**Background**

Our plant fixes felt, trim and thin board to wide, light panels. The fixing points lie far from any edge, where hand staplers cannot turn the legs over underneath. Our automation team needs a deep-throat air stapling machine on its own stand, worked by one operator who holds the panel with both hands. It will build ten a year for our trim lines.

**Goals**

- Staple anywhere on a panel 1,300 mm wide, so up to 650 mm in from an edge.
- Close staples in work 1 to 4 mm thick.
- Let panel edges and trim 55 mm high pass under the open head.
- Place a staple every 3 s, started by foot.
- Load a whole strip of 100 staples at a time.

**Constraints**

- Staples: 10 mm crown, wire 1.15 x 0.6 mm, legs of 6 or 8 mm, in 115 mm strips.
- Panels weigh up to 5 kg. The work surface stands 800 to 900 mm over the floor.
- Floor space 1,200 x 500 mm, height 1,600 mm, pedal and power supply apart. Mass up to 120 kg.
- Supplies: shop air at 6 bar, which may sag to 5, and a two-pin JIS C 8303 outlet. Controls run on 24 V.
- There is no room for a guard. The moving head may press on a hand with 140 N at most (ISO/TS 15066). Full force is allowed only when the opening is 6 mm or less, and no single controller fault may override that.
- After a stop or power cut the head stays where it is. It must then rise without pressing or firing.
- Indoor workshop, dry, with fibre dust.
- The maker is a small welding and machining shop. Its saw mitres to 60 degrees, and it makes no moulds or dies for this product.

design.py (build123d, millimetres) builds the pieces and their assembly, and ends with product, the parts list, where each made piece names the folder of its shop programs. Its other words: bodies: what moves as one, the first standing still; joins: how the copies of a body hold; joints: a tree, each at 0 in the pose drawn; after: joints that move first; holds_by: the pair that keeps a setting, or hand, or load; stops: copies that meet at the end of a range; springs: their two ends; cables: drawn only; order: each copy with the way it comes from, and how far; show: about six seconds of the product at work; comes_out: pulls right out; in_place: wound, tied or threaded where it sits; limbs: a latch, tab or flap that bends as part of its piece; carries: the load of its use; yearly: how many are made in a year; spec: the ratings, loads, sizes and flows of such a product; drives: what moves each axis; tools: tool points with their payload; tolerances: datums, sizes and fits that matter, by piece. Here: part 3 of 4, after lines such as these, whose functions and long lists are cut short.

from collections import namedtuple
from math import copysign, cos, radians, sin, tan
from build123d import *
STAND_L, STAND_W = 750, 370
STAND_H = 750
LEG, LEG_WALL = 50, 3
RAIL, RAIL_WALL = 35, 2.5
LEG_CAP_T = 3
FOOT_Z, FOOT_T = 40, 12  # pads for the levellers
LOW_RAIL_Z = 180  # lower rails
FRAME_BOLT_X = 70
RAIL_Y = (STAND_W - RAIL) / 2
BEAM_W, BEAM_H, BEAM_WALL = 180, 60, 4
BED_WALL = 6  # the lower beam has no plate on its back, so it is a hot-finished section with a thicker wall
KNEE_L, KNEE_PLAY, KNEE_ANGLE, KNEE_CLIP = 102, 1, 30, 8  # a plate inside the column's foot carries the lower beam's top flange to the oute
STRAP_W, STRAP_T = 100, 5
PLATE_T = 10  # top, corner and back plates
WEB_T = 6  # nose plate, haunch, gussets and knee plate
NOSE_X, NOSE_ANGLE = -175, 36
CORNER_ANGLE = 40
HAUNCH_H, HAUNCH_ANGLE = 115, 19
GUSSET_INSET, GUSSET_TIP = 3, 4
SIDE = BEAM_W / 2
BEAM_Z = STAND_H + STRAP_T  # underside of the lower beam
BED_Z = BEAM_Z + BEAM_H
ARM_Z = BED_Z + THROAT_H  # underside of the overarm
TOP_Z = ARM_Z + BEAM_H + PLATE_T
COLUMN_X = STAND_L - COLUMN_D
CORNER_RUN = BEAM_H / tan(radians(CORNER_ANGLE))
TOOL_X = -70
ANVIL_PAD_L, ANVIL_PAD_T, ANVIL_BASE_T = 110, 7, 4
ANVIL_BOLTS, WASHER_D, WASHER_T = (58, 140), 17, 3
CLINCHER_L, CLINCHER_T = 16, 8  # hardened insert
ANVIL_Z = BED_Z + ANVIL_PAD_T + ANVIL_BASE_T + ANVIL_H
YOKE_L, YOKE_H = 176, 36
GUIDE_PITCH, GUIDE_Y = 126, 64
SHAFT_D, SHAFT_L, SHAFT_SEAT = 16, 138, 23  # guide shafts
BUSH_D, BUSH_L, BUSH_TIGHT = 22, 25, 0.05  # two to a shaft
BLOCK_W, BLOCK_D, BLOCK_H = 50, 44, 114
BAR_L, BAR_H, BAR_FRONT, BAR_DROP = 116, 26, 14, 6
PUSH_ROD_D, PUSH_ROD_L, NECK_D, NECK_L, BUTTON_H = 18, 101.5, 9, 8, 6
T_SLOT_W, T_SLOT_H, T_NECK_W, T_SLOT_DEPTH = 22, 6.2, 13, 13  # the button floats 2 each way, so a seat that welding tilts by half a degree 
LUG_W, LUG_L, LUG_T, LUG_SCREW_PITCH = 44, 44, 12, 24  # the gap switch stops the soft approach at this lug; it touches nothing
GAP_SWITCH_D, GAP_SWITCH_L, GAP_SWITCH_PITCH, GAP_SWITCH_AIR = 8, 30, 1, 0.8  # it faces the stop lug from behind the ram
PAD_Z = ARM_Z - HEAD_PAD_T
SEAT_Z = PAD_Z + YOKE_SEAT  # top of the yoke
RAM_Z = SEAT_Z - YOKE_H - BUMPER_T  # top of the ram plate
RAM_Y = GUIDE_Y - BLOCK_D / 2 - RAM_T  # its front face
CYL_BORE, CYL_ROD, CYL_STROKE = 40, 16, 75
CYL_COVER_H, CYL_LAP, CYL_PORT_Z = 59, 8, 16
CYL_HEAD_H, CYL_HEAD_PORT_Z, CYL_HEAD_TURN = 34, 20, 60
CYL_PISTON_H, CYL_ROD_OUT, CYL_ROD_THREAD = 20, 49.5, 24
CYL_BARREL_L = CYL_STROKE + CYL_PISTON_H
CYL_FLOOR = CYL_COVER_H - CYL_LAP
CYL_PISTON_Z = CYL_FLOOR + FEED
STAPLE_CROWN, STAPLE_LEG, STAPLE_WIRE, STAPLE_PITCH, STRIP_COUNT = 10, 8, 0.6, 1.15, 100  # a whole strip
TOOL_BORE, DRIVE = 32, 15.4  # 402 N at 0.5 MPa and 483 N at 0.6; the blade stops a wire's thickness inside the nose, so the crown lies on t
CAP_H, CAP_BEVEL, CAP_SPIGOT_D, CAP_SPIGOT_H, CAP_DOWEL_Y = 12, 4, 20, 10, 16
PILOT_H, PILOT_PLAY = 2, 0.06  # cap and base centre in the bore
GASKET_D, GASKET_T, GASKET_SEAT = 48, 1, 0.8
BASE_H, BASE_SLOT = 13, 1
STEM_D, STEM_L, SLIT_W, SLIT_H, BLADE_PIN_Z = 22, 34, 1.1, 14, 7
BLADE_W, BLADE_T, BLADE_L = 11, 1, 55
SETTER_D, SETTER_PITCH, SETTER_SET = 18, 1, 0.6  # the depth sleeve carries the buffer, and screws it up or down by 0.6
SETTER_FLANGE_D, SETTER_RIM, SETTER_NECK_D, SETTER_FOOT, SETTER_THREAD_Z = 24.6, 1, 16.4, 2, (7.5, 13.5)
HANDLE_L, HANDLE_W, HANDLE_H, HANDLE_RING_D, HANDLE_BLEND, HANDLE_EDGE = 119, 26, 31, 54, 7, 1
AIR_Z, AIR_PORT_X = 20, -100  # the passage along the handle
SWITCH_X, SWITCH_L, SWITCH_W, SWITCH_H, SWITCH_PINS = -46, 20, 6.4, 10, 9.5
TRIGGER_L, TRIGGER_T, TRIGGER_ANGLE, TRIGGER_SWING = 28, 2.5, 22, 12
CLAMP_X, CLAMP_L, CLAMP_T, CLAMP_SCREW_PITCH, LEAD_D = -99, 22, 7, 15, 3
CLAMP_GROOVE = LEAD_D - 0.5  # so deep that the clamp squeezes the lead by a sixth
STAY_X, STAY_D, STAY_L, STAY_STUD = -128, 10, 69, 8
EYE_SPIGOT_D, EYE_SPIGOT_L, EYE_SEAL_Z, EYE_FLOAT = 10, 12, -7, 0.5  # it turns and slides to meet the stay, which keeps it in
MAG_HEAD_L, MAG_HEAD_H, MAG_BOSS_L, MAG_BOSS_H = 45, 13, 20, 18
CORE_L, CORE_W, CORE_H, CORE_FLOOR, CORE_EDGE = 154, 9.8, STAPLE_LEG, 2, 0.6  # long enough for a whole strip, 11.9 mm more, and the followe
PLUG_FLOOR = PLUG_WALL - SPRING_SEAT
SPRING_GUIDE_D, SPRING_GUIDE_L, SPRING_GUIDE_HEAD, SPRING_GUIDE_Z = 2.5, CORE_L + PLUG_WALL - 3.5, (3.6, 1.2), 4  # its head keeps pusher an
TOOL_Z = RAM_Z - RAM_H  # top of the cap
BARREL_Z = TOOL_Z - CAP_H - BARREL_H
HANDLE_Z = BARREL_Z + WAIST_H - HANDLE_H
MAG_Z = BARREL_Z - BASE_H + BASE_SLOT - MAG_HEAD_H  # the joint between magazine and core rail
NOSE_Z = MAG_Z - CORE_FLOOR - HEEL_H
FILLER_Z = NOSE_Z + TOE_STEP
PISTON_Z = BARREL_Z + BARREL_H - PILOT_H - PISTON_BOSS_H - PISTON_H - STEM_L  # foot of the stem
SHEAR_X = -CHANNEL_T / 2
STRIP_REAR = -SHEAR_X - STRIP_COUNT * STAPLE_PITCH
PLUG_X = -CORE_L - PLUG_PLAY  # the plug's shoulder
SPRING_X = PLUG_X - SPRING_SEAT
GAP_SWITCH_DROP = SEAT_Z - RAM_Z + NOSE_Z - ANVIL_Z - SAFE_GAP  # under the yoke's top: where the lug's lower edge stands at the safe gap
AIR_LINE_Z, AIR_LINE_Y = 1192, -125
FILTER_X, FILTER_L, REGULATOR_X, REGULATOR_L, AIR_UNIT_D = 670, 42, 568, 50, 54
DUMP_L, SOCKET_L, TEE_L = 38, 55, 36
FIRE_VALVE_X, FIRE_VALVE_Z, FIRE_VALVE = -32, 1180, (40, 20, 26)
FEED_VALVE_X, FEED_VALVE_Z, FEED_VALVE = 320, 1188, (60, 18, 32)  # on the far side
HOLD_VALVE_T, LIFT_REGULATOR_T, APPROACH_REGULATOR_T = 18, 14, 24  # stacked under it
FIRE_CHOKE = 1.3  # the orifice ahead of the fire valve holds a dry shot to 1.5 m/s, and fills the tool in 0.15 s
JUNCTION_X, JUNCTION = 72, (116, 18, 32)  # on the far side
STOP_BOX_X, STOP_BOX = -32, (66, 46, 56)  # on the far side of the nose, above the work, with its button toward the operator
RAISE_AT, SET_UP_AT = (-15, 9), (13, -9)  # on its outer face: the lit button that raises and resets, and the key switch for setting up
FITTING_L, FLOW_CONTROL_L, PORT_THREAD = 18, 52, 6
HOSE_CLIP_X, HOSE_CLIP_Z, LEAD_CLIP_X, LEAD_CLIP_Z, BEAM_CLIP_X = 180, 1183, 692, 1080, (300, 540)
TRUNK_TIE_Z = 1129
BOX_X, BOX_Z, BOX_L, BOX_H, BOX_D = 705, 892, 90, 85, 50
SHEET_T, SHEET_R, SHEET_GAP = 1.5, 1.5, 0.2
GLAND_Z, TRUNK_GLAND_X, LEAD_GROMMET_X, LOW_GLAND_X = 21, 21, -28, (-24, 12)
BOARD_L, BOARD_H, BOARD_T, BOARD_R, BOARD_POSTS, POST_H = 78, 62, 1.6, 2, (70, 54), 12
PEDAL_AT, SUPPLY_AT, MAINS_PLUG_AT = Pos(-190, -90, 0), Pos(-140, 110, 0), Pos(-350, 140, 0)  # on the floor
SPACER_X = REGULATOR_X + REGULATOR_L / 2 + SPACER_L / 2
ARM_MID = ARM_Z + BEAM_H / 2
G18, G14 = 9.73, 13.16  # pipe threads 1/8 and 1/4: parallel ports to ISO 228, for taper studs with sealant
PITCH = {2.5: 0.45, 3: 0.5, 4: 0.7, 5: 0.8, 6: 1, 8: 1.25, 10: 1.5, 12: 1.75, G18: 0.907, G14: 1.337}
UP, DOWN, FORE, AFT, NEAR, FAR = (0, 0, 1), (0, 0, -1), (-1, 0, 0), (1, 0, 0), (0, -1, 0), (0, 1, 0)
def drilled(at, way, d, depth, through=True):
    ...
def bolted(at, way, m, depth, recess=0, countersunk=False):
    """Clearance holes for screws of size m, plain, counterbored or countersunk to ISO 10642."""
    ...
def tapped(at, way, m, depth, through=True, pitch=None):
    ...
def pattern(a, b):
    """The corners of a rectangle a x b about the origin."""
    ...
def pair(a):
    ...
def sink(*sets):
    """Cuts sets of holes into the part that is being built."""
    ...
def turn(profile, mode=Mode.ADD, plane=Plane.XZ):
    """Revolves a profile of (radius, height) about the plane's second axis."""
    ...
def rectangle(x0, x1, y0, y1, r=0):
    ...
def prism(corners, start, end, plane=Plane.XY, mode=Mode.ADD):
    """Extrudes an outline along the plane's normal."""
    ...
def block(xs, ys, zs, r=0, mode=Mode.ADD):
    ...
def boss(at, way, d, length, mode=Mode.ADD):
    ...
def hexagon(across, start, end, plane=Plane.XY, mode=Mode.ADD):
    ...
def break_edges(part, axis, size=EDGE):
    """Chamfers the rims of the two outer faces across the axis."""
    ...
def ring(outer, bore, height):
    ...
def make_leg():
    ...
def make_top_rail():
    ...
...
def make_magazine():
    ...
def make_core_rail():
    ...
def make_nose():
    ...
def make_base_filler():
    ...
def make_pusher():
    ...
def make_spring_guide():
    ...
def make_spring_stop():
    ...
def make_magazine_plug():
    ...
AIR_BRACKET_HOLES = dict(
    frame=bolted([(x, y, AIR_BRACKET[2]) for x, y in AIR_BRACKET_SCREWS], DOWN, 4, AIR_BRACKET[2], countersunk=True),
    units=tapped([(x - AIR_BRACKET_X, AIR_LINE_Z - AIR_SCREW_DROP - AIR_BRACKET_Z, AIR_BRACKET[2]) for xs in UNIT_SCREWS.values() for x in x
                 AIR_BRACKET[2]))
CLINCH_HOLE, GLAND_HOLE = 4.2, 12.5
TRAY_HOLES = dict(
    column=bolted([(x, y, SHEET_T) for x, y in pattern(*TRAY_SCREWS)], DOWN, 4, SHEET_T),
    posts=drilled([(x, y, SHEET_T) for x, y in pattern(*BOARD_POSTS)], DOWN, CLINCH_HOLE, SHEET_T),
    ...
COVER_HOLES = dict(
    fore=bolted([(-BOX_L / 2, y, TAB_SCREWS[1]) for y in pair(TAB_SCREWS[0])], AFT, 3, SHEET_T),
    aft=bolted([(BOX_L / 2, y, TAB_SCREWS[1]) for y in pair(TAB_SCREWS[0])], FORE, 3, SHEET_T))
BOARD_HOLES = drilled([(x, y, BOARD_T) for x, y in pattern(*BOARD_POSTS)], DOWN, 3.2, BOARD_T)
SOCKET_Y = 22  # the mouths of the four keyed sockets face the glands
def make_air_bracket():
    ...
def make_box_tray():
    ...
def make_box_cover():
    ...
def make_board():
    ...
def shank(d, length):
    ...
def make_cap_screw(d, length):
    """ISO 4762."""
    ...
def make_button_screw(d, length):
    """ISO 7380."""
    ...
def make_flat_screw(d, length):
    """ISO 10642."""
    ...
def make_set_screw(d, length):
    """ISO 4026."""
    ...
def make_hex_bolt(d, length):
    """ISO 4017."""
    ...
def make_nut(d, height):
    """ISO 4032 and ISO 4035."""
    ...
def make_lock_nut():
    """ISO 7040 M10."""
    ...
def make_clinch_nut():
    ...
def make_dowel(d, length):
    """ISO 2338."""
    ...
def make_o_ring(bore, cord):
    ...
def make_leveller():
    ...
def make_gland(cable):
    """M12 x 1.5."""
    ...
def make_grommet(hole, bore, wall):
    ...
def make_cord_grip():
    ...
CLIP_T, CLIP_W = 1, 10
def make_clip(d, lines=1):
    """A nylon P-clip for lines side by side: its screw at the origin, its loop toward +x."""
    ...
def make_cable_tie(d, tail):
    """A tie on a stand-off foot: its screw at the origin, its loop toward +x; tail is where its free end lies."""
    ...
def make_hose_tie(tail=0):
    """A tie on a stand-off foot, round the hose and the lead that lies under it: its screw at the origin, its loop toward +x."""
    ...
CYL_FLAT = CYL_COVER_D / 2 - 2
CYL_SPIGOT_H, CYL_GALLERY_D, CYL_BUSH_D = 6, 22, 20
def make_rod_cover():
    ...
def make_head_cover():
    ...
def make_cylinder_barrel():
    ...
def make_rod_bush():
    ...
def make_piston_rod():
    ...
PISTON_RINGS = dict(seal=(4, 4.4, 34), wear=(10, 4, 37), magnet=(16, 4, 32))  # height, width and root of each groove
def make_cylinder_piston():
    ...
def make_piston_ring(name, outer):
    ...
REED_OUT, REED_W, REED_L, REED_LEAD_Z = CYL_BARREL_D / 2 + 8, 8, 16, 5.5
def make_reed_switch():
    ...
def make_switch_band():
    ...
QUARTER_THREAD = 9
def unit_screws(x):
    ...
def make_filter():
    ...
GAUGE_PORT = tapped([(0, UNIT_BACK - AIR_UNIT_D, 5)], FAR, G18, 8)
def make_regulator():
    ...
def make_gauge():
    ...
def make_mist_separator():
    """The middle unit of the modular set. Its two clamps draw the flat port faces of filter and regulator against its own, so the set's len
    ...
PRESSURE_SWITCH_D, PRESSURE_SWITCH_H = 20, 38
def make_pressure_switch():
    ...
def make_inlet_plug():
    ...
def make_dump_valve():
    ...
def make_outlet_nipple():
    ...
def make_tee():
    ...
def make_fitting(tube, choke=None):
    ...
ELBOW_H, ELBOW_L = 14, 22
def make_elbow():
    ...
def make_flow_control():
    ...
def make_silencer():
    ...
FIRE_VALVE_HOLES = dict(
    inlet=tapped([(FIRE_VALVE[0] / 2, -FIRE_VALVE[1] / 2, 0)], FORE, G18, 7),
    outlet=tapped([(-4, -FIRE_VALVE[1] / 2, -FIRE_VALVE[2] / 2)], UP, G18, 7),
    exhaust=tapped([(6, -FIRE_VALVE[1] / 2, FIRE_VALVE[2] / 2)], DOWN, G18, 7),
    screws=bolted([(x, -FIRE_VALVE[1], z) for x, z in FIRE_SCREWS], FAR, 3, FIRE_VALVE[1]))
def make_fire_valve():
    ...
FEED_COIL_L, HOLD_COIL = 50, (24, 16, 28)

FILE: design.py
HOLD_VALVE_HOLES = dict(
    outlets=tapped([(-FEED_VALVE[0] / 2, HOLD_VALVE_T / 2, z) for z in pair(17)], AFT, G18, 7),
    screws=bolted([(x, HOLD_VALVE_T, z) for x, z in FEED_SCREWS], NEAR, 4, HOLD_VALVE_T))
FEED_VALVE_HOLES = dict(
    inlet=tapped([(FEED_VALVE[0] / 2, FEED_VALVE[1] / 2, 0)], FORE, G18, 7),
    exhausts=tapped([(x, FEED_VALVE[1] / 2, FEED_VALVE[2] / 2) for x in (-21, -3)], DOWN, G18, 7),
    gauge=tapped([(16, FEED_VALVE[1] / 2, FEED_VALVE[2] / 2)], DOWN, G18, 7),  # on the supply's gallery
    screws=bolted([(x, FEED_VALVE[1], z) for x, z in FEED_SCREWS], NEAR, 4, FEED_VALVE[1]))

APPROACH_PORTS = {name: tapped([(x, APPROACH_REGULATOR_T / 2, FEED_VALVE[2] / 2)], DOWN, G18, 7)
                  for name, x in (("switch", -12), ("relief", 14))}  # the switch's behind the shuttle, the relief valve's ahead of it
LIFT_PORT = tapped([(14, LIFT_REGULATOR_T / 2, FEED_VALVE[2] / 2)], DOWN, G18, 7)  # for the lift's relief valve, behind its regulator
FEED_COIL_Z = (-FEED_VALVE[2] / 3, 0, FEED_VALVE[2] / 3)


def make_holding_valve():
    with BuildPart() as part:
        block(pair(FEED_VALVE[0]), (0, HOLD_VALVE_T), pair(FEED_VALVE[2]), 1)
        block(pair(HOLD_COIL[0]), [HOLD_VALVE_T / 2 + y for y in pair(HOLD_COIL[1])], (FEED_VALVE[2] / 2, FEED_VALVE[2] / 2 + HOLD_COIL[2]), 3)
        sink(*HOLD_VALVE_HOLES.values())
    return part.part


def make_sandwich_regulator(thickness, *ports):
    with BuildPart() as part:
        block(pair(FEED_VALVE[0]), (0, thickness), pair(FEED_VALVE[2]), 1)
        boss((FEED_VALVE[0] / 2, thickness / 2, 0), AFT, thickness - 2, 22)
        sink(bolted([(x, thickness, z) for x, z in FEED_SCREWS], NEAR, 4, thickness), *ports)
    return part.part


def make_relief_valve():
    with BuildPart() as part:
        turn([(0, -PORT_THREAD), (G18 / 2, -PORT_THREAD), (G18 / 2, 0), (6.5, 0), (6.5, 24), (4, 26), (4, 30), (0, 30)])
        hexagon(14, 0, 7)
        sink(drilled([(0, 0, -PORT_THREAD)], UP, 4, PORT_THREAD + 8), drilled([(-6.5, 0, 14)], AFT, 4, 13))
    return part.part


def make_feed_valve():
    length, depth, height = FEED_VALVE
    with BuildPart() as part:
        block(pair(length), (0, depth), pair(height), 1)
        for z in FEED_COIL_Z:
            prism(rectangle(1, depth - 1, z - 5, z + 5, 2), -length / 2 - FEED_COIL_L, -length / 2, Plane.YZ)
        sink(*FEED_VALVE_HOLES.values())
    return part.part


# ================================================================ electric units and staples, bought
# Twelve 3-pole M8 sockets to IEC 61076-2-104, in two rows from the front: pin 1 is the common plus, pin 3 the common 0 V, pin 4 a core of the trunk for each
JUNCTION_ROWS = (("GAP", "TRIGGER", "LIFT", "LOWER", "CLAMP", "FIRE"), ("SPARE", "DOWN", "UP", "AIR", "SOFT", "HOLD"))
JUNCTION_PLUGS = {name: (15 * (k - 2.5), z) for row, z in zip(JUNCTION_ROWS, pair(15)) for k, name in enumerate(row)}
JUNCTION_PLUG_L, WIRING_ROOM = 20, 10
JUNCTION_HOLES = bolted([(x, JUNCTION[1], z) for x, z in JUNCTION_SCREWS], NEAR, 4, JUNCTION[1])
STOP_BOX_HOLES = bolted([(x, STOP_BOX[1], z) for x, z in STOP_BOX_SCREWS], NEAR, 4, STOP_BOX[1], recess=6)


def make_junction_block():
    with BuildPart() as part:
        prism(rectangle(*pair(JUNCTION[0]), *pair(JUNCTION[2]), 4), -JUNCTION[1], 0, Plane.XZ)
        for name, (x, z) in JUNCTION_PLUGS.items():
            boss((x, JUNCTION[1], z), FAR, 10, JUNCTION_PLUG_L / 2)
            if name != "SPARE":
                boss((x, JUNCTION[1], z), FAR, 7, JUNCTION_PLUG_L)
        boss((0, 0, 0), FAR, 22, WIRING_ROOM, Mode.SUBTRACT)
        sink(JUNCTION_HOLES)
    return part.part


def make_gap_switch():
    with BuildPart() as part:
        turn([*shank(GAP_SWITCH_D, GAP_SWITCH_L), (GAP_SWITCH_D / 2, 0), (0, 0)])
    return part.part


def make_stop_box():
    with BuildPart() as part:
        prism(rectangle(*pair(STOP_BOX[0]), *pair(STOP_BOX[2]), 5), -STOP_BOX[1], 0, Plane.XZ)
        boss((0, 0, 0), FAR, 30, WIRING_ROOM, Mode.SUBTRACT)
        sink(STOP_BOX_HOLES)
    return part.part


def make_stop_button():
    with BuildPart() as part:
        turn([(0, 0), (14, 0), (14, 6), (9, 6), (9, 15), (19, 17), (19, 23), (14, 27), (0, 28)])
    return part.part


def make_raise_button():
    with BuildPart() as part:
        turn([(0, 0), (10, 0), (10, 5), (9, 6), (7.5, 6), (7.5, 8), (0, 8.5)])
    return part.part


def make_set_up_switch():
    with BuildPart() as part:
        turn([(0, 0), (10, 0), (10, 5), (9, 6), (7, 6), (7, 11), (0, 11)])
        block(pair(1.5), pair(8), (5, 11), mode=Mode.SUBTRACT)  # the keyway
    return part.part


PEDAL = (220, 130, 120)


def make_pedal_hood():
    length, width, height = PEDAL
    with BuildPart() as part:
        prism([(-width / 2, 0), (width / 2, 0), (width / 2, height, 30), (-width / 2, height, 30)], -length, 0, Plane.YZ)
        prism([(3 - width / 2, 5), (width / 2 - 3, 5), (width / 2 - 3, height - 3, 27), (3 - width / 2, height - 3, 27)], -length, -3, Plane.YZ, Mode.SUBTRACT)
        boss((0, 0, 25), AFT, 16, 18)
    return part.part


def make_treadle():
    with BuildPart() as part:
        prism([(-170, 5), (-3, 5), (-3, 50, 6), (-45, 50, 6), (-170, 22, 4)], *pair(80), Plane.XZ)
    return part.part


SUPPLY = (100, 48, 32)


def make_power_supply():
    with BuildPart() as part:
        block((-SUPPLY[0], 0), pair(SUPPLY[1]), (0, SUPPLY[2]), 6)
        break_edges(part, Axis.Z, 2)
        boss((0, 0, SUPPLY[2] / 2), AFT, 11, 18)
        boss((-SUPPLY[0], 0, SUPPLY[2] / 2), FORE, 11, 18)
    return part.part


PLUG_T = 14


def make_mains_plug():
    """JIS C 8303: two flat blades, 12.7 apart."""
    with BuildPart() as part:
        prism([(0, -6), (0, 6), (-12, 11, 6), (-30, 11, 1), (-30, -11, 1), (-12, -11, 6)], 0, PLUG_T)
        for y in pair(12.7):
            block((-47, -30), [y + t for t in pair(1.5)], [PLUG_T / 2 + z for z in pair(6.3)])
    return part.part


TRIGGER_PIVOT = (SWITCH_L / 2 - 3, 0, -3.5)


def make_trigger_switch():
    x, _, z = TRIGGER_PIVOT
    with BuildPart() as part:
        block(pair(SWITCH_L), pair(SWITCH_W), (0, SWITCH_H))
        prism(rectangle(x - 3, x + 3, z - 3, 0), *pair(SWITCH_W), Plane.XZ)
        block((x - 3, x + 3), pair(SWITCH_W - 2), (z - 3, 0), mode=Mode.SUBTRACT)
        boss((x, -SWITCH_W / 2, z), FAR, 1.5, SWITCH_W)
        sink(drilled([(s, SWITCH_W / 2, SWITCH_PIN_Z) for s in pair(SWITCH_PINS)], NEAR, SWITCH_PIN_D + 0.05, SWITCH_W))
    return part.part


def make_trigger():
    with BuildPart() as part:
        boss((0, -2.1, 0), FAR, 4.5, 4.2)
        block((-TRIGGER_L, -6), pair(9), pair(TRIGGER_T), 2)
        block((-7, 0), pair(4.2), pair(TRIGGER_T))
        boss((0, -2.1, 0), FAR, 1.6, 4.2, Mode.SUBTRACT)
    return part.part


def make_staples(count):
    w, t = STAPLE_CROWN / 2, STAPLE_WIRE
    with BuildPart() as part:
        prism([(-w - t, t - STAPLE_LEG), (-w, t - STAPLE_LEG), (-w, 0), (w, 0), (w, t - STAPLE_LEG), (w + t, t - STAPLE_LEG), (w + t, t, 0.5),
               (-w - t, t, 0.5)], 0, count * STAPLE_PITCH, Plane.YZ)
    return part.part


# ================================================================ places
TO_NEAR, TO_FAR, TO_FORE, TO_AFT, OVER = Rot(90, 0, 0), Rot(-90, 0, 0), Rot(0, -90, 0), Rot(0, 90, 0), Rot(180, 0, 0)
ON_EDGE = Location(Plane.YZ)  # a flat piece that stands across the machine
LEG_PLACES = [Pos(STAND_L / 2 + x, y) for x, y in pattern(STAND_L - LEG, STAND_W - LEG)]
RAIL_Z = STAND_H - RAIL / 2
STRAPS_AT = [Pos(STRAP_W / 2, 0, STAND_H), Pos(STAND_L - STRAP_W / 2, 0, STAND_H) * Rot(0, 0, 180)]
FRAME_BOLTS = [Pos(x, y) for x in (FRAME_BOLT_X, STAND_L - FRAME_BOLT_X) for y in (-RAIL_Y, RAIL_Y)]
BEAM_AT, COLUMN_AT, ARM_AT = Pos(0, 0, BEAM_Z + BEAM_H / 2), Pos(COLUMN_MID, 0, BEAM_Z), Pos(0, 0, ARM_MID)
BEAM_CAP_AT = BEAM_AT * ON_EDGE
ANVIL_BASE_AT = Pos(0, 0, BED_Z + ANVIL_PAD_T)
CLINCHER_AT = Pos(TOOL_X, 0, ANVIL_Z - CLINCHER_T)
CYL_AT = Pos(TOOL_X, 0, TOP_Z)
HEAD_COVER_AT = CYL_AT * Pos(0, 0, CYL_FLOOR + CYL_BARREL_L - CYL_LAP) * Rot(0, 0, CYL_HEAD_TURN)
CYL_PISTON_AT = CYL_AT * Pos(0, 0, CYL_PISTON_Z)
# A reed switch closes within 4 mm of the magnet: the lower one, which stands on the rod cover, from a gap of 4.5 mm down
REEDS_AT = [CYL_AT * Pos(0, 0, z) * Rot(0, 0, CYL_HEAD_TURN) for z in (CYL_COVER_H + REED_L / 2, CYL_PISTON_Z + PISTON_RINGS["magnet"][0] - 2)]
YOKE_AT = Pos(TOOL_X, GUIDE_Y, SEAT_Z - YOKE_H)
GAP_BRACKET_AT = Pos(TOOL_X, GUIDE_Y + BLOCK_D / 2, SEAT_Z) * TO_FAR
GAP_SWITCH_AT = Pos(TOOL_X, RAM_Y + LUG_L + GAP_SWITCH_AIR + GAP_SWITCH_L, SEAT_Z - GAP_SWITCH_DROP) * TO_FAR
RAM_AT = Pos(TOOL_X, RAM_Y, RAM_Z)
BLOCKS_AT = [Pos(TOOL_X + x, GUIDE_Y, RAM_Z) for x in pair(GUIDE_PITCH)]
DRIVE_BAR_AT, TOOL_BAR_AT = Pos(TOOL_X, 0, RAM_Z - BAR_DROP - BAR_H), Pos(TOOL_X, 0, TOOL_Z)
BUTTON_Z = RAM_Z - BAR_DROP - T_SLOT_DEPTH
CAP_AT, BARREL_AT, BASE_AT = Pos(TOOL_X, 0, TOOL_Z - CAP_H), Pos(TOOL_X, 0, BARREL_Z), Pos(TOOL_X, 0, BARREL_Z - BASE_H)
PISTON_AT, HANDLE_AT, MAG_AT, NOSE_AT = (Pos(TOOL_X, 0, z) for z in (PISTON_Z, HANDLE_Z, MAG_Z, NOSE_Z))
FILLER_AT = Pos(TOOL_X, 0, FILLER_Z)
EYE_AT = HANDLE_AT * Pos(-HANDLE_L - EYE_FLOAT, 0, AIR_Z) * TO_FORE
CLAMP_AT, SWITCH_AT = HANDLE_AT * Pos(CLAMP_X, 0, -CLAMP_T), HANDLE_AT * Pos(SWITCH_X, 0, 0)
ELBOW_AT = HANDLE_AT * Pos(AIR_PORT_X, HANDLE_W / 2, AIR_Z) * Rot(0, 30, 0) * TO_FAR
SPRING_Z = MAG_Z + SPRING_GUIDE_Z
AIR_BRACKET_AT = Pos(AIR_BRACKET_X, -SIDE, AIR_BRACKET_Z) * TO_NEAR
FILTER_AT, REGULATOR_AT = Pos(FILTER_X, AIR_LINE_Y, AIR_LINE_Z), Pos(REGULATOR_X, AIR_LINE_Y, AIR_LINE_Z)

DUMP_AT = REGULATOR_AT * Pos(-REGULATOR_L / 2, 0, 0) * TO_FORE
FIRE_VALVE_AT, HOLD_VALVE_AT = Pos(FIRE_VALVE_X, -SIDE, FIRE_VALVE_Z), Pos(FEED_VALVE_X, SIDE, FEED_VALVE_Z)
LIFT_REGULATOR_AT = HOLD_VALVE_AT * Pos(0, HOLD_VALVE_T, 0)
APPROACH_REGULATOR_AT = LIFT_REGULATOR_AT * Pos(0, LIFT_REGULATOR_T, 0)
FEED_VALVE_AT = APPROACH_REGULATOR_AT * Pos(0, APPROACH_REGULATOR_T, 0)
JUNCTION_AT, STOP_BOX_AT = Pos(JUNCTION_X, SIDE, ARM_MID), Pos(STOP_BOX_X, SIDE, ARM_MID)
BOX_AT = Pos(BOX_X, -SIDE, BOX_Z) * TO_NEAR
BOARD_AT = BOX_AT * Pos(0, 0, POST_H)
HOSE_D, TUBE_D, CABLE_D, TRUNK_D, FLEX_D = 8, 6, 6.5, 6.5, 5
TWIN_CLIPS_AT = [Pos(x, TWIN_CLIP_Y, BEAM_Z) * Rot(0, 0, -90) * OVER for x in BEAM_CLIP_X]
HOSE_CLIP_AT = Pos(HOSE_CLIP_X, -SIDE, HOSE_CLIP_Z + CLIP_REACH) * TO_NEAR * Rot(0, 0, -90)
LEAD_CLIP_AT = Pos(LEAD_CLIP_X + CLIP_REACH, -SIDE, LEAD_CLIP_Z) * TO_NEAR * Rot(0, 0, 180)
TIE_AT, TRUNK_TIE_AT = Pos(TIE_X, -SIDE, TIE_Z) * TO_NEAR, Pos(TRUNK_X - CLIP_REACH, -SIDE, TRUNK_TIE_Z) * TO_NEAR
LEAD_OFF = (HOSE_D + LEAD_D) / 2 + 0.1  # between the middles of hose and lead in a tie
RAM_TIE_AT, END_TIE_AT, BACK_TIE_AT = (place * Location(Plane(holes.at[0], x_dir=DOWN, z_dir=-Vector(holes.way))) for place, holes in (
    (BLOCKS_AT[0], BLOCK_HOLES["tie"]), (YOKE_AT, YOKE_HOLES["end_tie"]), (YOKE_AT, YOKE_HOLES["back_tie"])))


def seats(place, holes, depth=None):
    """A place in each hole, facing out of it: where a screw's head bears, or at the given depth."""
    depth = depth if depth is not None else holes.recess[1] if holes.recess else 0
    return [place * Location(Plane(Vector(p) + Vector(holes.way) * depth, z_dir=-Vector(holes.way))) for p in holes.at]


ROD_CONTROL_AT = CYL_AT * Pos(CYL_FLAT, 0, CYL_PORT_Z) * TO_AFT
HEAD_CONTROL_AT = HEAD_COVER_AT * Pos(CYL_FLAT, 0, CYL_HEAD_PORT_Z) * TO_AFT
FOLLOWER_AT = Pos(TOOL_X + SPRING_X, 0, SPRING_Z) * TO_AFT
PRESSURE_SWITCH_AT = FEED_VALVE_AT * Pos(FEED_VALVE_HOLES["gauge"].at[0])
APPROACH_SWITCH_AT = APPROACH_REGULATOR_AT * Pos(APPROACH_PORTS["switch"].at[0])

if __name__ == "__main__":
    leg, top_rail, low_rail, cross_rail = make_leg(), make_top_rail(), make_low_rail(), make_cross_rail()
    sleeve, leg_cap, foot_pad, leveller = make_rail_sleeve(), make_leg_cap(), make_foot_pad(), make_leveller()
    gusset, strap, shaft, bush = make_gusset(), make_strap(), make_guide_shaft(), make_bush()
    guide_block, up_bumper, reed, band, flow_control = make_guide_block(), make_up_bumper(), make_reed_switch(), make_switch_band(), make_flow_control()
    silencer, hose_fitting, tube_fitting = make_silencer(), make_fitting(HOSE_D), make_fitting(TUBE_D)
    grommet, stop_grommet = make_grommet(GROMMET_HOLE, 11, BEAM_WALL), make_grommet(STOP_HOLE, FLEX_D + 0.5, BEAM_WALL)
    pressure_switch, lead_grommet = make_pressure_switch(), make_grommet(LEAD_HOLE, LEAD_D + 1, BEAM_WALL)
    gland, twin_clip, post = make_gland(CABLE_D), make_clip(CABLE_D, 2), ring(CLINCH_HOLE, 3, POST_H)
    m3x8, m3x10, m3x16, m3x25 = (make_cap_screw(3, length) for length in (8, 10, 16, 25))
    m4x12, m4x22, m4x45, m4x55, m4x80 = (make_cap_screw(4, length) for length in (12, 22, 45, 55, 80))
    m5x16, m6x16, m6x25, m6x45 = make_cap_screw(5, 16), *(make_cap_screw(6, length) for length in (16, 25, 45))
    m8x20, m8x35 = make_cap_screw(8, 20), make_cap_screw(8, 35)
    b3x5, b3x6, b3x8, b3x12, b4x6 = *(make_button_screw(3, length) for length in (5, 6, 8, 12)), make_button_screw(4, 6)
    f4x12, f4x16, s4x5 = make_flat_screw(4, 12), make_flat_screw(4, 16), make_set_screw(4, 5)
    m6_bolt, m10_bolt, washer, clinch_nut = make_hex_bolt(6, 16), make_hex_bolt(10, 55), ring(WASHER_D, 6.4, WASHER_T), make_clinch_nut()
    m10_nut, m12_nut, m8_thin, m12_thin = make_lock_nut(), make_nut(12, 10.8), make_nut(8, 4), make_nut(12, 6)
    d6x16, d6x20, d3x10, d2x8, switch_pin = make_dowel(6, 16), make_dowel(6, 20), make_dowel(3, 10), make_dowel(2, 8), make_dowel(SWITCH_PIN_D, 24)
    cover_ring, yoke_tie, b4x8 = make_o_ring(44.5, 1.5), make_hose_tie(), make_button_screw(4, 8)
    assembly = Compound(children=[
        *[place * Pos(0, 0, FOOT_Z + FOOT_T) * leg for place in LEG_PLACES],  # Leg
        *[place * Pos(0, 0, STAND_H - LEG_CAP_T) * leg_cap for place in LEG_PLACES],  # Leg cap
        *[place * Pos(0, 0, FOOT_Z) * foot_pad for place in LEG_PLACES],  # Foot pad
        *[place * Rot(0, 0, 90 - 90 * copysign(1, place.position.Y)) * leveller for place in LEG_PLACES],  # Leveller
        *[place * Pos(0, 0, FOOT_Z) * OVER * m12_nut for place in LEG_PLACES],  # Leveller nut
        *[Pos(STAND_L / 2, y, RAIL_Z) * top_rail for y in (-RAIL_Y, RAIL_Y)],  # Top rail
        *[Pos(STAND_L / 2, y, LOW_RAIL_Z) * low_rail for y in (-RAIL_Y, RAIL_Y)],  # Low rail
        *[Pos(x, 0, z) * Rot(0, 0, 90) * cross_rail for x in (RAIL / 2, STAND_L - RAIL / 2) for z in (RAIL_Z, LOW_RAIL_Z)],  # Cross rail
        *[place * Pos(0, 0, STAND_H - RAIL) * sleeve for place in FRAME_BOLTS],  # Rail sleeve
        *[place * Pos(0, 0, BEAM_Z) * m10_bolt for place in FRAME_BOLTS],  # Frame bolt
        *[place * Pos(0, 0, STAND_H - RAIL) * OVER * m10_nut for place in FRAME_BOLTS],  # Frame nut
        *[place * strap for place in STRAPS_AT],  # Strap
        BEAM_AT * make_lower_beam(),  # Lower beam-1
        BEAM_CAP_AT * make_beam_cap(),  # Beam cap-1
        COLUMN_AT * make_column(),  # Column-1
        Pos(COLUMN_X + BEAM_WALL, 0, BED_Z - BED_WALL) * Rot(0, KNEE_ANGLE, 0) * make_knee_plate(),  # Knee plate-1
        ARM_AT * make_overarm(),  # Overarm-1
        Pos(NOSE_X, 0, ARM_Z + WEB_T / 2 / cos(radians(NOSE_ANGLE))) * Rot(0, -NOSE_ANGLE, 0) * make_nose_plate(),  # Nose plate-1
        Pos(0, 0, TOP_Z - PLATE_T / 2) * make_top_plate(),  # Top plate-1
        Pos(STAND_L - CORNER_RUN, 0, TOP_Z - PLATE_T) * Rot(0, CORNER_ANGLE, 0) * Pos(0, 0, PLATE_T / 2) * make_corner_plate(),  # Corner plate-1
        Pos(STAND_L + PLATE_T / 2, 0, BEAM_Z) * make_back_plate(),  # Back plate-1
        Pos(COLUMN_X, 0, ARM_Z - (HAUNCH_H + HAUNCH_RISE) / 2) * Rot(0, HAUNCH_ANGLE, 0) * make_haunch(),  # Haunch-1
        *[Pos(COLUMN_X, y + WEB_T / 2, ARM_Z) * TO_NEAR * gusset for y in pair(BEAM_W - 2 * GUSSET_INSET - WEB_T)],  # Gusset
        Pos(TOOL_X, 0, PAD_Z) * make_head_pad(),  # Head pad-1
        Pos(0, 0, BED_Z) * make_anvil_pad(),  # Anvil pad-1

        ANVIL_BASE_AT * make_anvil_base(),  # Anvil base-1
        ANVIL_BASE_AT * Pos(0, 0, ANVIL_BASE_T) * make_anvil_block(),  # Anvil block-1
        CLINCHER_AT * make_clincher(),  # Clincher-1
        *[place * f4x16 for place in seats(CLINCHER_AT, CLINCHER_HOLES)],  # Clincher screw
        *[place * f4x12 for place in seats(ANVIL_BASE_AT, ANVIL_BASE_HOLES["block"])],  # Anvil screw
        *[place * washer for place in seats(ANVIL_BASE_AT, ANVIL_BASE_HOLES["bolts"])],  # Anvil washer
        *[place * m6_bolt for place in seats(ANVIL_BASE_AT, ANVIL_BASE_HOLES["bolts"], -WASHER_T)],  # Anvil bolt

        CYL_AT * make_rod_cover(),  # Rod cover-1
        CYL_AT * Pos(0, 0, CYL_FLOOR) * make_cylinder_barrel(),  # Cylinder barrel-1
        HEAD_COVER_AT * make_head_cover(),  # Head cover-1
        *[CYL_AT * Pos(0, 0, z) * cover_ring for z in (CYL_FLOOR + CYL_LAP / 2, CYL_FLOOR + CYL_BARREL_L - CYL_LAP / 2)],  # Cover seal
        CYL_AT * make_rod_bush(),  # Rod bush-1
        CYL_AT * Pos(0, 0, -CYL_SPIGOT_H / 2) * make_o_ring(15.5, 2.5),  # Rod seal-1
        CYL_AT * Pos(0, 0, -CYL_ROD_OUT) * make_piston_rod(),  # Piston rod-1
        CYL_PISTON_AT * make_cylinder_piston(),  # Cylinder piston-1
        CYL_PISTON_AT * Pos(0, 0, PISTON_RINGS["seal"][0]) * make_o_ring(34, 3.5),  # Cylinder piston seal-1
        CYL_PISTON_AT * Pos(0, 0, PISTON_RINGS["magnet"][0] - 2) * make_piston_ring("magnet", CYL_BORE - 1),  # Piston magnet-1
        CYL_PISTON_AT * Pos(0, 0, PISTON_RINGS["wear"][0] - 2) * make_piston_ring("wear", CYL_BORE - 0.08),  # Wear ring-1
        *[Pos(x, y, TOP_Z - PLATE_T - BEAM_WALL) * OVER * m6x25 for x, y in CYL_SCREWS],  # Cylinder screw
        *[place * flow_control for place in (ROD_CONTROL_AT, HEAD_CONTROL_AT)],  # Flow control
        *[place * reed for place in REEDS_AT],  # Reed switch
        *[place * band for place in REEDS_AT],  # Switch band
        Pos(TOOL_X, 0, BUTTON_Z) * make_push_rod(),  # Push rod-1
        Pos(TOOL_X, 0, BUTTON_Z + PUSH_ROD_L) * m12_thin,  # Rod nut-1

        YOKE_AT * make_yoke(),  # Yoke-1
        *[place * m8x35 for place in seats(YOKE_AT, YOKE_HOLES["bolts"])],  # Yoke screw
        *[place * d6x16 for place in seats(YOKE_AT, YOKE_HOLES["dowels"], 9)],  # Yoke dowel
        *[YOKE_AT * Pos(x, 0, SHAFT_SEAT - SHAFT_L) * shaft for x in pair(GUIDE_PITCH)],  # Guide shaft
        *[place * m6x16 for place in seats(YOKE_AT, YOKE_HOLES["shaft_screws"])],  # Shaft screw
        GAP_BRACKET_AT * make_gap_bracket(),  # Gap bracket-1
        *[place * m4x12 for place in seats(GAP_BRACKET_AT, GAP_BRACKET_HOLES["screws"])],  # Gap bracket screw
        GAP_SWITCH_AT * make_gap_switch(),  # Gap switch-1
        seats(GAP_BRACKET_AT, GAP_BRACKET_HOLES["switch"])[0] * m8_thin,  # Gap switch nut-1
        RAM_AT * make_ram_plate(),  # Ram plate-1
        *[place * guide_block for place in BLOCKS_AT],  # Guide block
        *[place * Pos(0, 0, -k * BUSH_L) * bush for k in (2, 1) for place in BLOCKS_AT],  # Bush
        *[place * up_bumper for place in BLOCKS_AT],  # Up bumper
        *[place * m5x16 for place in seats(RAM_AT, RAM_HOLES["blocks"])],  # Block screw
        RAM_AT * make_stop_lug(),  # Stop lug-1
        *[place * m5x16 for place in seats(RAM_AT, LUG_HOLES)],  # Lug screw
        *[place * d6x20 for place in seats(RAM_AT, RAM_HOLES["dowels"], 11)],  # Bar dowel
        DRIVE_BAR_AT * make_drive_bar(),  # Drive bar-1
        TOOL_BAR_AT * make_tool_bar(),  # Tool bar-1
        *[place * m6x45 for bar in (DRIVE_BAR_AT, TOOL_BAR_AT) for place in seats(bar, BAR_HOLES["screws"])],  # Bar screw
        seats(TOOL_BAR_AT, TOOL_BAR_HOLES["screw"])[0] * m8x20,  # Tool screw-1
        seats(CAP_AT, CAP_HOLES["dowel"], 5)[0] * make_dowel(4, 10),  # Tool dowel-1

        CAP_AT * make_tool_cap(),  # Tool cap-1
        *[place * m3x16 for place in seats(CAP_AT, CAP_HOLES["screws"])],  # Cap screw
        CAP_AT * Pos(0, 0, -GASKET_SEAT) * make_cap_gasket(),  # Cap gasket-1
        BARREL_AT * make_tool_barrel(),  # Tool barrel-1
        BARREL_AT * Pos(0, 0, SEAL_GROOVES[0][0]) * make_o_ring(42, 1.5),  # Lower seal-1
        BARREL_AT * Pos(0, 0, SEAL_GROOVES[1][0]) * make_o_ring(43, 1.5),  # Upper seal-1
        BASE_AT * make_tool_base(),  # Tool base-1
        *[place * m3x16 for place in seats(BASE_AT, BASE_HOLES["screws"])],  # Base screw
        BASE_AT * make_depth_sleeve(),  # Depth sleeve-1
        BASE_AT * Pos(0, SETTER_D / 2 + LOCK_L, LOCK_Z) * TO_FAR * make_set_screw(4, LOCK_L),  # Depth lock-1
        BASE_AT * Pos(0, 0, BUFFER_Z) * make_piston_buffer(),  # Piston buffer-1
        BARREL_AT * Pos(0, 0, PILOT_H) * make_return_spring(),  # Return spring-1
        PISTON_AT * make_tool_piston(),  # Tool piston-1
        PISTON_AT * Pos(0, 0, PISTON_SEAL_Z) * make_o_ring(28, 2),  # Piston seal-1
        PISTON_AT * Pos(-BLADE_T / 2, 0, SLIT_H - BLADE_L) * ON_EDGE * make_driver_blade(),  # Driver blade-1
        seats(PISTON_AT, PISTON_PIN, STEM_D - 1)[0] * make_dowel(3, 20),  # Blade pin-1
        HANDLE_AT * make_handle(),  # Handle-1
        HANDLE_AT * Pos(0, LOW_WAIST_R + 5, HANDLE_HOLES["set_screw"].at[0][2]) * TO_FAR * s4x5,  # Set screw-1
        EYE_AT * Pos(0, 0, EYE_SEAL_Z) * make_o_ring(7.5, 1.5),  # Plug seal-1
        EYE_AT * make_eye_plug(),  # Eye plug-1
        EYE_AT * Pos(0, 0, EYE_Z + STAY_R + 5) * s4x5,  # Set screw-2
        MAG_AT * Pos(STAY_X, 0, MAG_BOSS_H) * make_stay(),  # Stay-1
        ELBOW_AT * make_elbow(),  # Elbow-1
        SWITCH_AT * make_trigger_switch(),  # Trigger switch-1
        SWITCH_AT * Pos(TRIGGER_PIVOT) * Rot(0, -TRIGGER_ANGLE, 0) * make_trigger(),  # Trigger-1
        *[place * switch_pin for place in seats(HANDLE_AT, HANDLE_HOLES["switch"], HANDLE_W - 1)],  # Switch pin
        CLAMP_AT * make_lead_clamp(),  # Lead clamp-1
        *[place * m3x10 for place in seats(CLAMP_AT, CLAMP_HOLES)],  # Clamp screw
        MAG_AT * make_magazine(),  # Magazine-1
        MAG_AT * make_core_rail(),  # Core rail-1
        *[place * d2x8 for place in seats(MAG_AT, MAG_HOLES["dowels"], 5.5)],  # Core dowel
        *[place * b3x8 for place in seats(MAG_AT, CORE_HOLES["screws"])],  # Core screw
        *[place * m3x8 for place in seats(MAG_AT, CORE_HOLES["rear"])],  # Tail screw
        *[place * m3x25 for place in seats(MAG_AT, CORE_HOLES["base"])],  # Magazine screw
        seats(BASE_AT, BASE_HOLES["dowel"], 6.5)[0] * d3x10,  # Magazine dowel-1
        NOSE_AT * make_nose(),  # Nose-1
        *[place * d3x10 for place in seats(MAG_AT, MAG_HOLES["nose_dowels"], 6)],  # Nose dowel
        *[place * b3x12 for place in seats(NOSE_AT, NOSE_HOLES["screws"])],  # Nose screw
        FILLER_AT * make_base_filler(),  # Base filler-1
        *[place * m3x8 for place in seats(FILLER_AT, FILLER_HOLES)],  # Filler screw
        MAG_AT * Pos(-SHEAR_X - STAPLE_PITCH, 0, CORE_H) * make_staples(1),  # Staple-1
        MAG_AT * Pos(STRIP_REAR, 0, CORE_H) * make_staples(STRIP_COUNT - 1),  # Staple strip-1
        MAG_AT * Pos(STRIP_REAR, 0, 0) * make_pusher(),  # Pusher-1
        FOLLOWER_AT * make_feed_spring(),  # Feed spring-1
        MAG_AT * Pos(PLUG_X, 0, 0) * make_magazine_plug(),  # Magazine plug-1
        FOLLOWER_AT * Pos(0, 0, -PLUG_FLOOR) * make_spring_guide(),  # Spring guide-1
        FOLLOWER_AT * make_spring_stop(),  # Spring stop-1

        AIR_BRACKET_AT * make_air_bracket(),  # Air bracket-1
        *[place * f4x12 for place in seats(AIR_BRACKET_AT, AIR_BRACKET_HOLES["frame"])],  # Bracket screw
        FILTER_AT * make_filter(),  # Filter-1
        FILTER_AT * Pos(FILTER_L / 2, 0, 0) * TO_AFT * make_inlet_plug(),  # Inlet plug-1
        Pos(SPACER_X, AIR_LINE_Y, AIR_LINE_Z) * make_mist_separator(),  # Mist separator-1
        REGULATOR_AT * make_regulator(),  # Regulator-1
        seats(REGULATOR_AT, GAUGE_PORT)[0] * make_gauge(),  # Gauge-1
        *[place * m4x55 for unit, x in ((FILTER_AT, FILTER_X), (REGULATOR_AT, REGULATOR_X)) for place in seats(unit, unit_screws(x))],  # Air set screw
        DUMP_AT * make_dump_valve(),  # Dump valve-1
        DUMP_AT * Pos(0, 0, DUMP_L) * make_outlet_nipple(),  # Outlet nipple-1
        DUMP_AT * Pos(0, 0, DUMP_L + SOCKET_L) * make_tee(),  # Tee-1
        FIRE_VALVE_AT * make_fire_valve(),  # Fire valve-1
        *[place * m3x25 for place in seats(FIRE_VALVE_AT, FIRE_VALVE_HOLES["screws"])],  # Fire valve screw
        HOLD_VALVE_AT * make_holding_valve(),  # Holding valve-1
        LIFT_REGULATOR_AT * make_sandwich_regulator(LIFT_REGULATOR_T, LIFT_PORT),  # Lift regulator-1
        LIFT_REGULATOR_AT * Pos(LIFT_PORT.at[0]) * make_relief_valve(),  # Lift relief valve-1
        APPROACH_REGULATOR_AT * make_sandwich_regulator(APPROACH_REGULATOR_T, *APPROACH_PORTS.values()),  # Approach regulator-1
        APPROACH_SWITCH_AT * pressure_switch,  # Approach switch-1
        APPROACH_REGULATOR_AT * Pos(APPROACH_PORTS["relief"].at[0]) * make_relief_valve(),  # Relief valve-1
        FEED_VALVE_AT * make_feed_valve(),  # Feed valve-1
        PRESSURE_SWITCH_AT * pressure_switch,  # Pressure switch-1
        *[place * m4x80 for place in seats(FEED_VALVE_AT, FEED_VALVE_HOLES["screws"])],  # Feed valve screw
        *[place * silencer for place in seats(FIRE_VALVE_AT, FIRE_VALVE_HOLES["exhaust"]) + seats(FEED_VALVE_AT, FEED_VALVE_HOLES["exhausts"])],  # Silencer
        seats(FIRE_VALVE_AT, FIRE_VALVE_HOLES["inlet"])[0] * make_fitting(HOSE_D, FIRE_CHOKE),  # Choke fitting-1
        *[seats(valve, port)[0] * hose_fitting for valve, port in ((FEED_VALVE_AT, FEED_VALVE_HOLES["inlet"]), (FIRE_VALVE_AT, FIRE_VALVE_HOLES["outlet"]))],  # Hose fitting
        *[place * tube_fitting for place in seats(HOLD_VALVE_AT, HOLD_VALVE_HOLES["outlets"])],  # Tube fitting

        BOX_AT * make_box_tray(),  # Box tray-1
        *[place * b4x6 for place in seats(BOX_AT, TRAY_HOLES["column"])],  # Tray screw
        *[BOX_AT * Pos(x, y, 0) * post for x, y in pattern(*BOARD_POSTS)],  # Standoff
        BOARD_AT * make_board(),  # Board-1
        *[place * b3x6 for place in seats(BOARD_AT, BOARD_HOLES)],  # Board screw
        *[place * gland for place in seats(BOX_AT, TRAY_HOLES["low"])],  # Gland
        *[place * OVER * m12_thin for place in seats(BOX_AT, TRAY_HOLES["low"], SHEET_T)],  # Gland nut
        seats(BOX_AT, TRAY_HOLES["trunk"])[0] * make_grommet(GLAND_HOLE, TRUNK_D + 0.2, SHEET_T),  # Trunk bushing-1

        *[place * OVER * clinch_nut for name in ("cover_fore", "cover_aft") for place in seats(BOX_AT, TRAY_HOLES[name], SHEET_T)],  # Cover nut
        seats(BOX_AT, TRAY_HOLES["lead"])[0] * make_grommet(STOP_HOLE, FLEX_D + 0.2, SHEET_T),  # Box grommet-1
        BOX_AT * make_box_cover(),  # Box cover-1
        *[place * b3x5 for holes in COVER_HOLES.values() for place in seats(BOX_AT, holes)],  # Cover screw
        JUNCTION_AT * make_junction_block(),  # Junction block-1
        *[place * m4x22 for place in seats(JUNCTION_AT, JUNCTION_HOLES)],  # Junction screw
        STOP_BOX_AT * make_stop_box(),  # Stop box-1
        STOP_BOX_AT * Pos(-STOP_BOX[0] / 2, STOP_BOX[1] / 2, 0) * TO_FORE * make_stop_button(),  # Stop button-1
        STOP_BOX_AT * Pos(RAISE_AT[0], STOP_BOX[1], RAISE_AT[1]) * TO_FAR * make_raise_button(),  # Raise button-1
        STOP_BOX_AT * Pos(SET_UP_AT[0], STOP_BOX[1], SET_UP_AT[1]) * TO_FAR * make_set_up_switch(),  # Set-up switch-1
        *[place * m4x45 for place in seats(STOP_BOX_AT, STOP_BOX_HOLES)],  # Stop box screw
        *[place * grommet for name in ("trunk", "branch", "far_lines") for place in seats(ARM_AT, OVERARM_HOLES[name])],  # Grommet
        *[seats(ARM_AT, OVERARM_HOLES[name])[0] * lead_grommet for name in ("fire_lead", "fire_plug")],  # Lead grommet
        *[seats(ARM_AT, OVERARM_HOLES[name])[0] * stop_grommet for name in ("stop_lead", "stop_entry")],  # Stop grommet
        seats(BEAM_AT, LOWER_BEAM_HOLES["cables"])[0] * make_grommet(TWIN_HOLE, 16, BED_WALL),  # Twin grommet-1
        seats(BEAM_CAP_AT, BEAM_CAP_HOLE)[0] * make_cord_grip(),  # Cord grip-1
        HOSE_CLIP_AT * make_clip(HOSE_D),  # Hose clip-1
        LEAD_CLIP_AT * make_clip(FLEX_D),  # Lead clip-1
        *[place * twin_clip for place in TWIN_CLIPS_AT],  # Twin clip
        *[place * Pos(0, 0, 2 * CLIP_T) * b4x6 for place in (HOSE_CLIP_AT, LEAD_CLIP_AT, TIE_AT, TRUNK_TIE_AT, *TWIN_CLIPS_AT)],  # Clip screw
        TIE_AT * make_cable_tie(CABLE_D, (48, -30)),  # Cable tie-1
        TRUNK_TIE_AT * make_cable_tie(TRUNK_D, (16, -1)),  # Trunk tie-1
        RAM_TIE_AT * make_hose_tie(4),  # Hose tie-1
        *[place * yoke_tie for place in (END_TIE_AT, BACK_TIE_AT)],  # Yoke tie
        *[place * Pos(0, 0, 2 * CLIP_T) * b4x8 for place in (RAM_TIE_AT, END_TIE_AT, BACK_TIE_AT)],  # Tie screw
        PEDAL_AT * make_pedal_hood(),  # Pedal hood-1
        PEDAL_AT * make_treadle(),  # Treadle-1
        SUPPLY_AT * make_power_supply(),  # Power supply-1
        MAINS_PLUG_AT * make_mains_plug(),  # Mains plug-1
    ])


# ================================================================ the product
def each(name, count, first=1):
    return [f"{name}-{k}" for k in range(first, first + count)]


def made(name, material, finish, **more):
    return {name: {"folder": name.lower().replace(" ", "_"), "material": material, "finish": finish, **more}}


def stock(size, *names, finish=None):
    return {name: {"bought": size, **({"finish": finish} if finish else {})} for name in names}


def unit(name, bought, finish, material, grams, *threads, **more):
    return {name: {"bought": bought, "finish": finish, "material": material, "grams": grams,
                   **({"threads": [t for ts in threads for t in ts]} if threads else {}), **more}}


def female(*sets):
    return [{"male": False, "d": h.d, "pitch": h.pitch, "from": list(p), "to": list(Vector(p) + Vector(h.way) * h.depth)} for h in sets for p in h.at]


def male(d, start, end, pitch=None):
    return [{"male": True, "d": d, "pitch": pitch or PITCH[d], "from": list(start), "to": list(end)}]


def pinned(holes):
    return {"features": [{"at": list(Vector(p) + Vector(holes.way) * holes.depth / 2), "d": holes.d, "size": "H7", "position": DOWEL_ZONE} for p in holes.at]}


def put(copies, way, travel, **more):
    return {"put": [copies] if isinstance(copies, str) else copies, "from": list(way), "travel": travel, **more}


def first(*copies):
    return {"put": list(copies)}


def group(name, *steps):
    return {"group": name, "steps": list(steps)}


def point(place, x=0, y=0, z=0):
    return tuple((place * Pos(x, y, z)).position)


def line(d, finish, corners, radius=200, ram_from=None, tight=None):
    """A hose or cable along a polygon with rounded corners; tight gives single corners a radius of their own, and from the corner ram_from on it rides on the ram."""
    c = [Vector(p) for p in corners]
    legs = [b - a for a, b in zip(c, c[1:])]
    ways = [leg.normalized() for leg in legs]
    bend = [0, *(tan(radians(a.get_angle(b)) / 2) for a, b in zip(ways, ways[1:])), 0]
    room = [leg.length / max(bend[k] + bend[k + 1], 1e-6) for k, leg in enumerate(legs)]
    stations = [(0, c[0], ways[0])]
    for k in range(1, len(c) - 1):
        cut = min((tight or {}).get(k, radius), room[k - 1], room[k]) * bend[k]
        stations += [(k - 0.25, c[k] - ways[k - 1] * cut, ways[k - 1]), (k + 0.25, c[k] + ways[k] * cut, ways[k])]
    stations.append((len(c) - 1, c[-1], ways[-1]))
    kept = [s for s, after in zip(stations, stations[1:]) if (after[1] - s[1]).length > 0.5] + stations[-1:]
    return {"d": d, "finish": finish, "through": [["ram" if ram_from and k >= ram_from else "frame", [round(v, 2) for v in p], [round(v, 3) for v in way]]
                                                  for k, p, way in kept]}


def beside(corners, distance):
    """The inner corners of a line that runs level with this one, on its left."""
    lefts = [Vector(UP).cross(Vector(b) - Vector(a)).normalized() for a, b in zip(corners, corners[1:])]
    return [tuple(Vector(p) + (a + b) * distance / (1 + a.dot(b))) for p, a, b in zip(corners[1:], lefts, lefts[1:])]


def plugged(name, y):
    """The first two corners of a lead: its plug on the junction block, and straight out to y."""
    return [PLUGS[name], (PLUGS[name][0], y, PLUGS[name][2])]


BEIGE, BLACK, NAVY = "#c4b494 paint", "blackened steel", "#23293a paint"
S235, C45, ALU, FREE_CUTTING, NBR, ACETAL = "mild steel S235", "steel C45", "aluminium 6061-T6", "free-cutting steel 11SMnPb30", "rubber NBR", "acetal (POM)"
CYLINDER = "low-friction double-acting air cylinder, 40 bore x 75 stroke, magnetic piston, with end bumpers"
CYLINDER_FIXED = ["Rod cover-1", "Cylinder barrel-1", "Head cover-1", *each("Cover seal", 2), "Rod bush-1", "Rod seal-1"]
CYLINDER_MOVING = ["Piston rod-1", "Cylinder piston-1", "Cylinder piston seal-1", "Piston magnet-1", "Wear ring-1"]
TRIGGER = "sealed lever microswitch 30 V 0.1 A with its own return spring"
AIR_SET = "modular air set G1/4: filter with bowl guard, mist separator and pressure regulator, clamped face to face, set to 0.6 MPa"
STOP = "control station 24 V 3 A: latching emergency stop switch, NC; push button, NO, with a 24 V LED; key switch, NO"
FOOT_SWITCH = "hooded foot switch 24 V 3 A, NO"
G18_STUD, G14_STUD = male(G18, (0, 0, 0), (0, 0, -PORT_THREAD)), male(G14, (0, 0, 0), (0, 0, -QUARTER_THREAD))

# Ends of the lines
FIRE_IN, FIRE_OUT = (point(seats(FIRE_VALVE_AT, FIRE_VALVE_HOLES[port])[0], z=FITTING_L) for port in ("inlet", "outlet"))
FEED_IN = point(seats(FEED_VALVE_AT, FEED_VALVE_HOLES["inlet"])[0], z=FITTING_L)
FEED_LOW, FEED_HIGH = (point(place, z=FITTING_L) for place in seats(HOLD_VALVE_AT, HOLD_VALVE_HOLES["outlets"]))
ROD_PORT, HEAD_PORT = point(ROD_CONTROL_AT, z=FLOW_CONTROL_L), point(HEAD_CONTROL_AT, z=FLOW_CONTROL_L)
HEAD_BEND = point(HEAD_CONTROL_AT, z=FLOW_CONTROL_L + 22)
TOOL_PORT = point(ELBOW_AT, x=-ELBOW_L, z=ELBOW_H)
PLUGS = {name: point(JUNCTION_AT, x, JUNCTION[1] + JUNCTION_PLUG_L, z) for name, (x, z) in JUNCTION_PLUGS.items()}
LINE_Y, SOCKET_Z = -SIDE - GLAND_Z, (BOX_Z - SOCKET_Y, BOX_Z + SOCKET_Y)
PEDAL_X, POWER_X, STOP_LEAD_X = BOX_X + LOW_GLAND_X[0], BOX_X + LOW_GLAND_X[1], BOX_X + LEAD_GROMMET_X
CLIP_Y, CLIP_Z = TWIN_CLIP_Y - CLIP_REACH, BEAM_Z - CLIP_T - CABLE_D / 2
BEAM_MID, HOSE_Y, LEAD_Z, LIE_Z = BEAM_Z + BEAM_H / 2, -SIDE - CLIP_T - HOSE_D / 2, HANDLE_Z - CLAMP_GROOVE / 2, TOP_Z + TUBE_D / 2 + 0.5
SHOT = MAG_Z + CORE_H + STAPLE_WIRE - (PISTON_Z + SLIT_H - BLADE_L - DRIVE)  # the staple's way through the nose
STAPLING = NOSE_Z - ANVIL_Z - STAPLE_LEG + STAPLE_WIRE  # the feed at which its legs reach the clincher
DOWEL_ZONE = 0.02  # each pair of the bars' dowel holes is reamed in one set-up, and lies within this of its place
HOLD_COIL_END = point(HOLD_VALVE_AT, -HOLD_COIL[0] / 2, HOLD_VALVE_T / 2, (FEED_VALVE[2] + HOLD_COIL[2]) / 2)
PRESSURE_END, APPROACH_END = (point(place, -PRESSURE_SWITCH_D / 2, 0, PRESSURE_SWITCH_H - 8) for place in (PRESSURE_SWITCH_AT, APPROACH_SWITCH_AT))
GAP_END = point(GAP_SWITCH_AT)
COIL_ENDS = [point(FEED_VALVE_AT, -FEED_VALVE[0] / 2 - FEED_COIL_L, FEED_VALVE[1] / 2, z) for z in FEED_COIL_Z]
END_TIE, BACK_TIE, RAM_TIE = (point(place, CLIP_REACH, 0, GLAND_Z) for place in (END_TIE_AT, BACK_TIE_AT, RAM_TIE_AT))
# Hose and lead hang in a free loop behind the slide, from the yoke's tie to the ram's. Its belly lies half a stroke under the ram's tie, so the stroke bends it and never pulls it
LOOP = [BACK_TIE, (-42, *BACK_TIE[1:]), (-50, 168, 1108), (-78, 188, 995), (RAM_TIE[0], 88, RAM_TIE[2]), RAM_TIE]
STRIP_OUT = 160  # clear of rail and plug
CATCHES = {"near catch": -1, "far catch": 1}
HALF = CABLE_D / 2 + 0.1  # of two cables side by side
PEDAL_END, SUPPLY_END = point(PEDAL_AT, 18, 0, 25), point(SUPPLY_AT, 18, 0, SUPPLY[2] / 2)

product = {
    "name": "Deep-throat air stapling machine",
    "yearly": 10,
    "pieces": {
        **{name: piece for n in ("Leg", "Leg cap", "Foot pad", "Top rail", "Low rail", "Cross rail", "Rail sleeve", "Strap", "Lower beam", "Beam cap", "Column",
                                 "Overarm", "Nose plate",
                                 "Top plate", "Corner plate", "Back plate", "Haunch", "Gusset", "Head pad") for name, piece in made(n, S235, BEIGE).items()},
        **made("Anvil pad", S235, "#33333a paint"), **made("Anvil base", S235, BLACK), **made("Anvil block", C45, BLACK),
        **made("Clincher", "tool steel O1", BLACK),
        **made("Yoke", C45, BLACK), **made("Guide shaft", "hardened shaft steel", "chrome"),
        **made("Guide block", ALU, "#3a3632 anodised aluminium"), **made("Bush", "phosphor bronze", "bronze"),
        **made("Ram plate", C45, "#4a4844 paint"), **made("Drive bar", C45, BLACK), **made("Tool bar", C45, BLACK),
        **made("Push rod", C45, BLACK, threads=female(PUSH_ROD_THREAD)),
        **made("Stop lug", C45, BLACK), **made("Up bumper", NBR, "black rubber"),
        **made("Gap bracket", S235, BLACK, threads=female(GAP_BRACKET_HOLES["switch"])),
        **made("Tool cap", C45, BLACK), **made("Cap gasket", NBR, "black rubber"), **made("Tool barrel", ALU, "aluminium"),
        **made("Tool base", ALU, "aluminium", threads=female(BASE_THREAD)),
        **made("Depth sleeve", FREE_CUTTING, BLACK, threads=male(SETTER_D, *[(0, 0, z) for z in SETTER_THREAD_Z], SETTER_PITCH)),
        **made("Tool piston", "aluminium 7075-T6", "aluminium"), **made("Driver blade", "spring steel", "steel"), **made("Piston buffer", NBR, "black rubber"),
        **made("Return spring", "spring steel", "steel"), **made("Feed spring", "spring steel", "steel"), **made("Handle", ALU, "#868b8d paint"),
        **made("Lead clamp", ACETAL, "black plastic"),
        **made("Eye plug", FREE_CUTTING, BLACK), **made("Stay", FREE_CUTTING, BLACK, threads=male(6, (0, 0, -2), (0, 0, -STAY_STUD))),
        **made("Magazine", C45, BLACK, threads=female(MAG_HOLES["stay"])), **made("Core rail", "case-hardening steel 16MnCr5", BLACK),
        **made("Nose", "tool steel O1", BLACK), **made("Base filler", ACETAL, "black plastic"),
        **made("Pusher", "brass C360", "brass"), **made("Magazine plug", ACETAL, "black plastic", threads=female(PLUG_THREAD)),
        **made("Spring stop", "brass C260", "brass"),
        **made("Spring guide", "cold-heading steel C10C", BLACK, threads=male(SPRING_GUIDE_D, (0, 0, 0), (0, 0, PLUG_FLOOR))),
        **made("Air bracket", S235, BLACK),
        **made("Box tray", "steel DC01", NAVY), **made("Box cover", "steel DC01", NAVY), **made("Board", "FR4", "green plastic"),
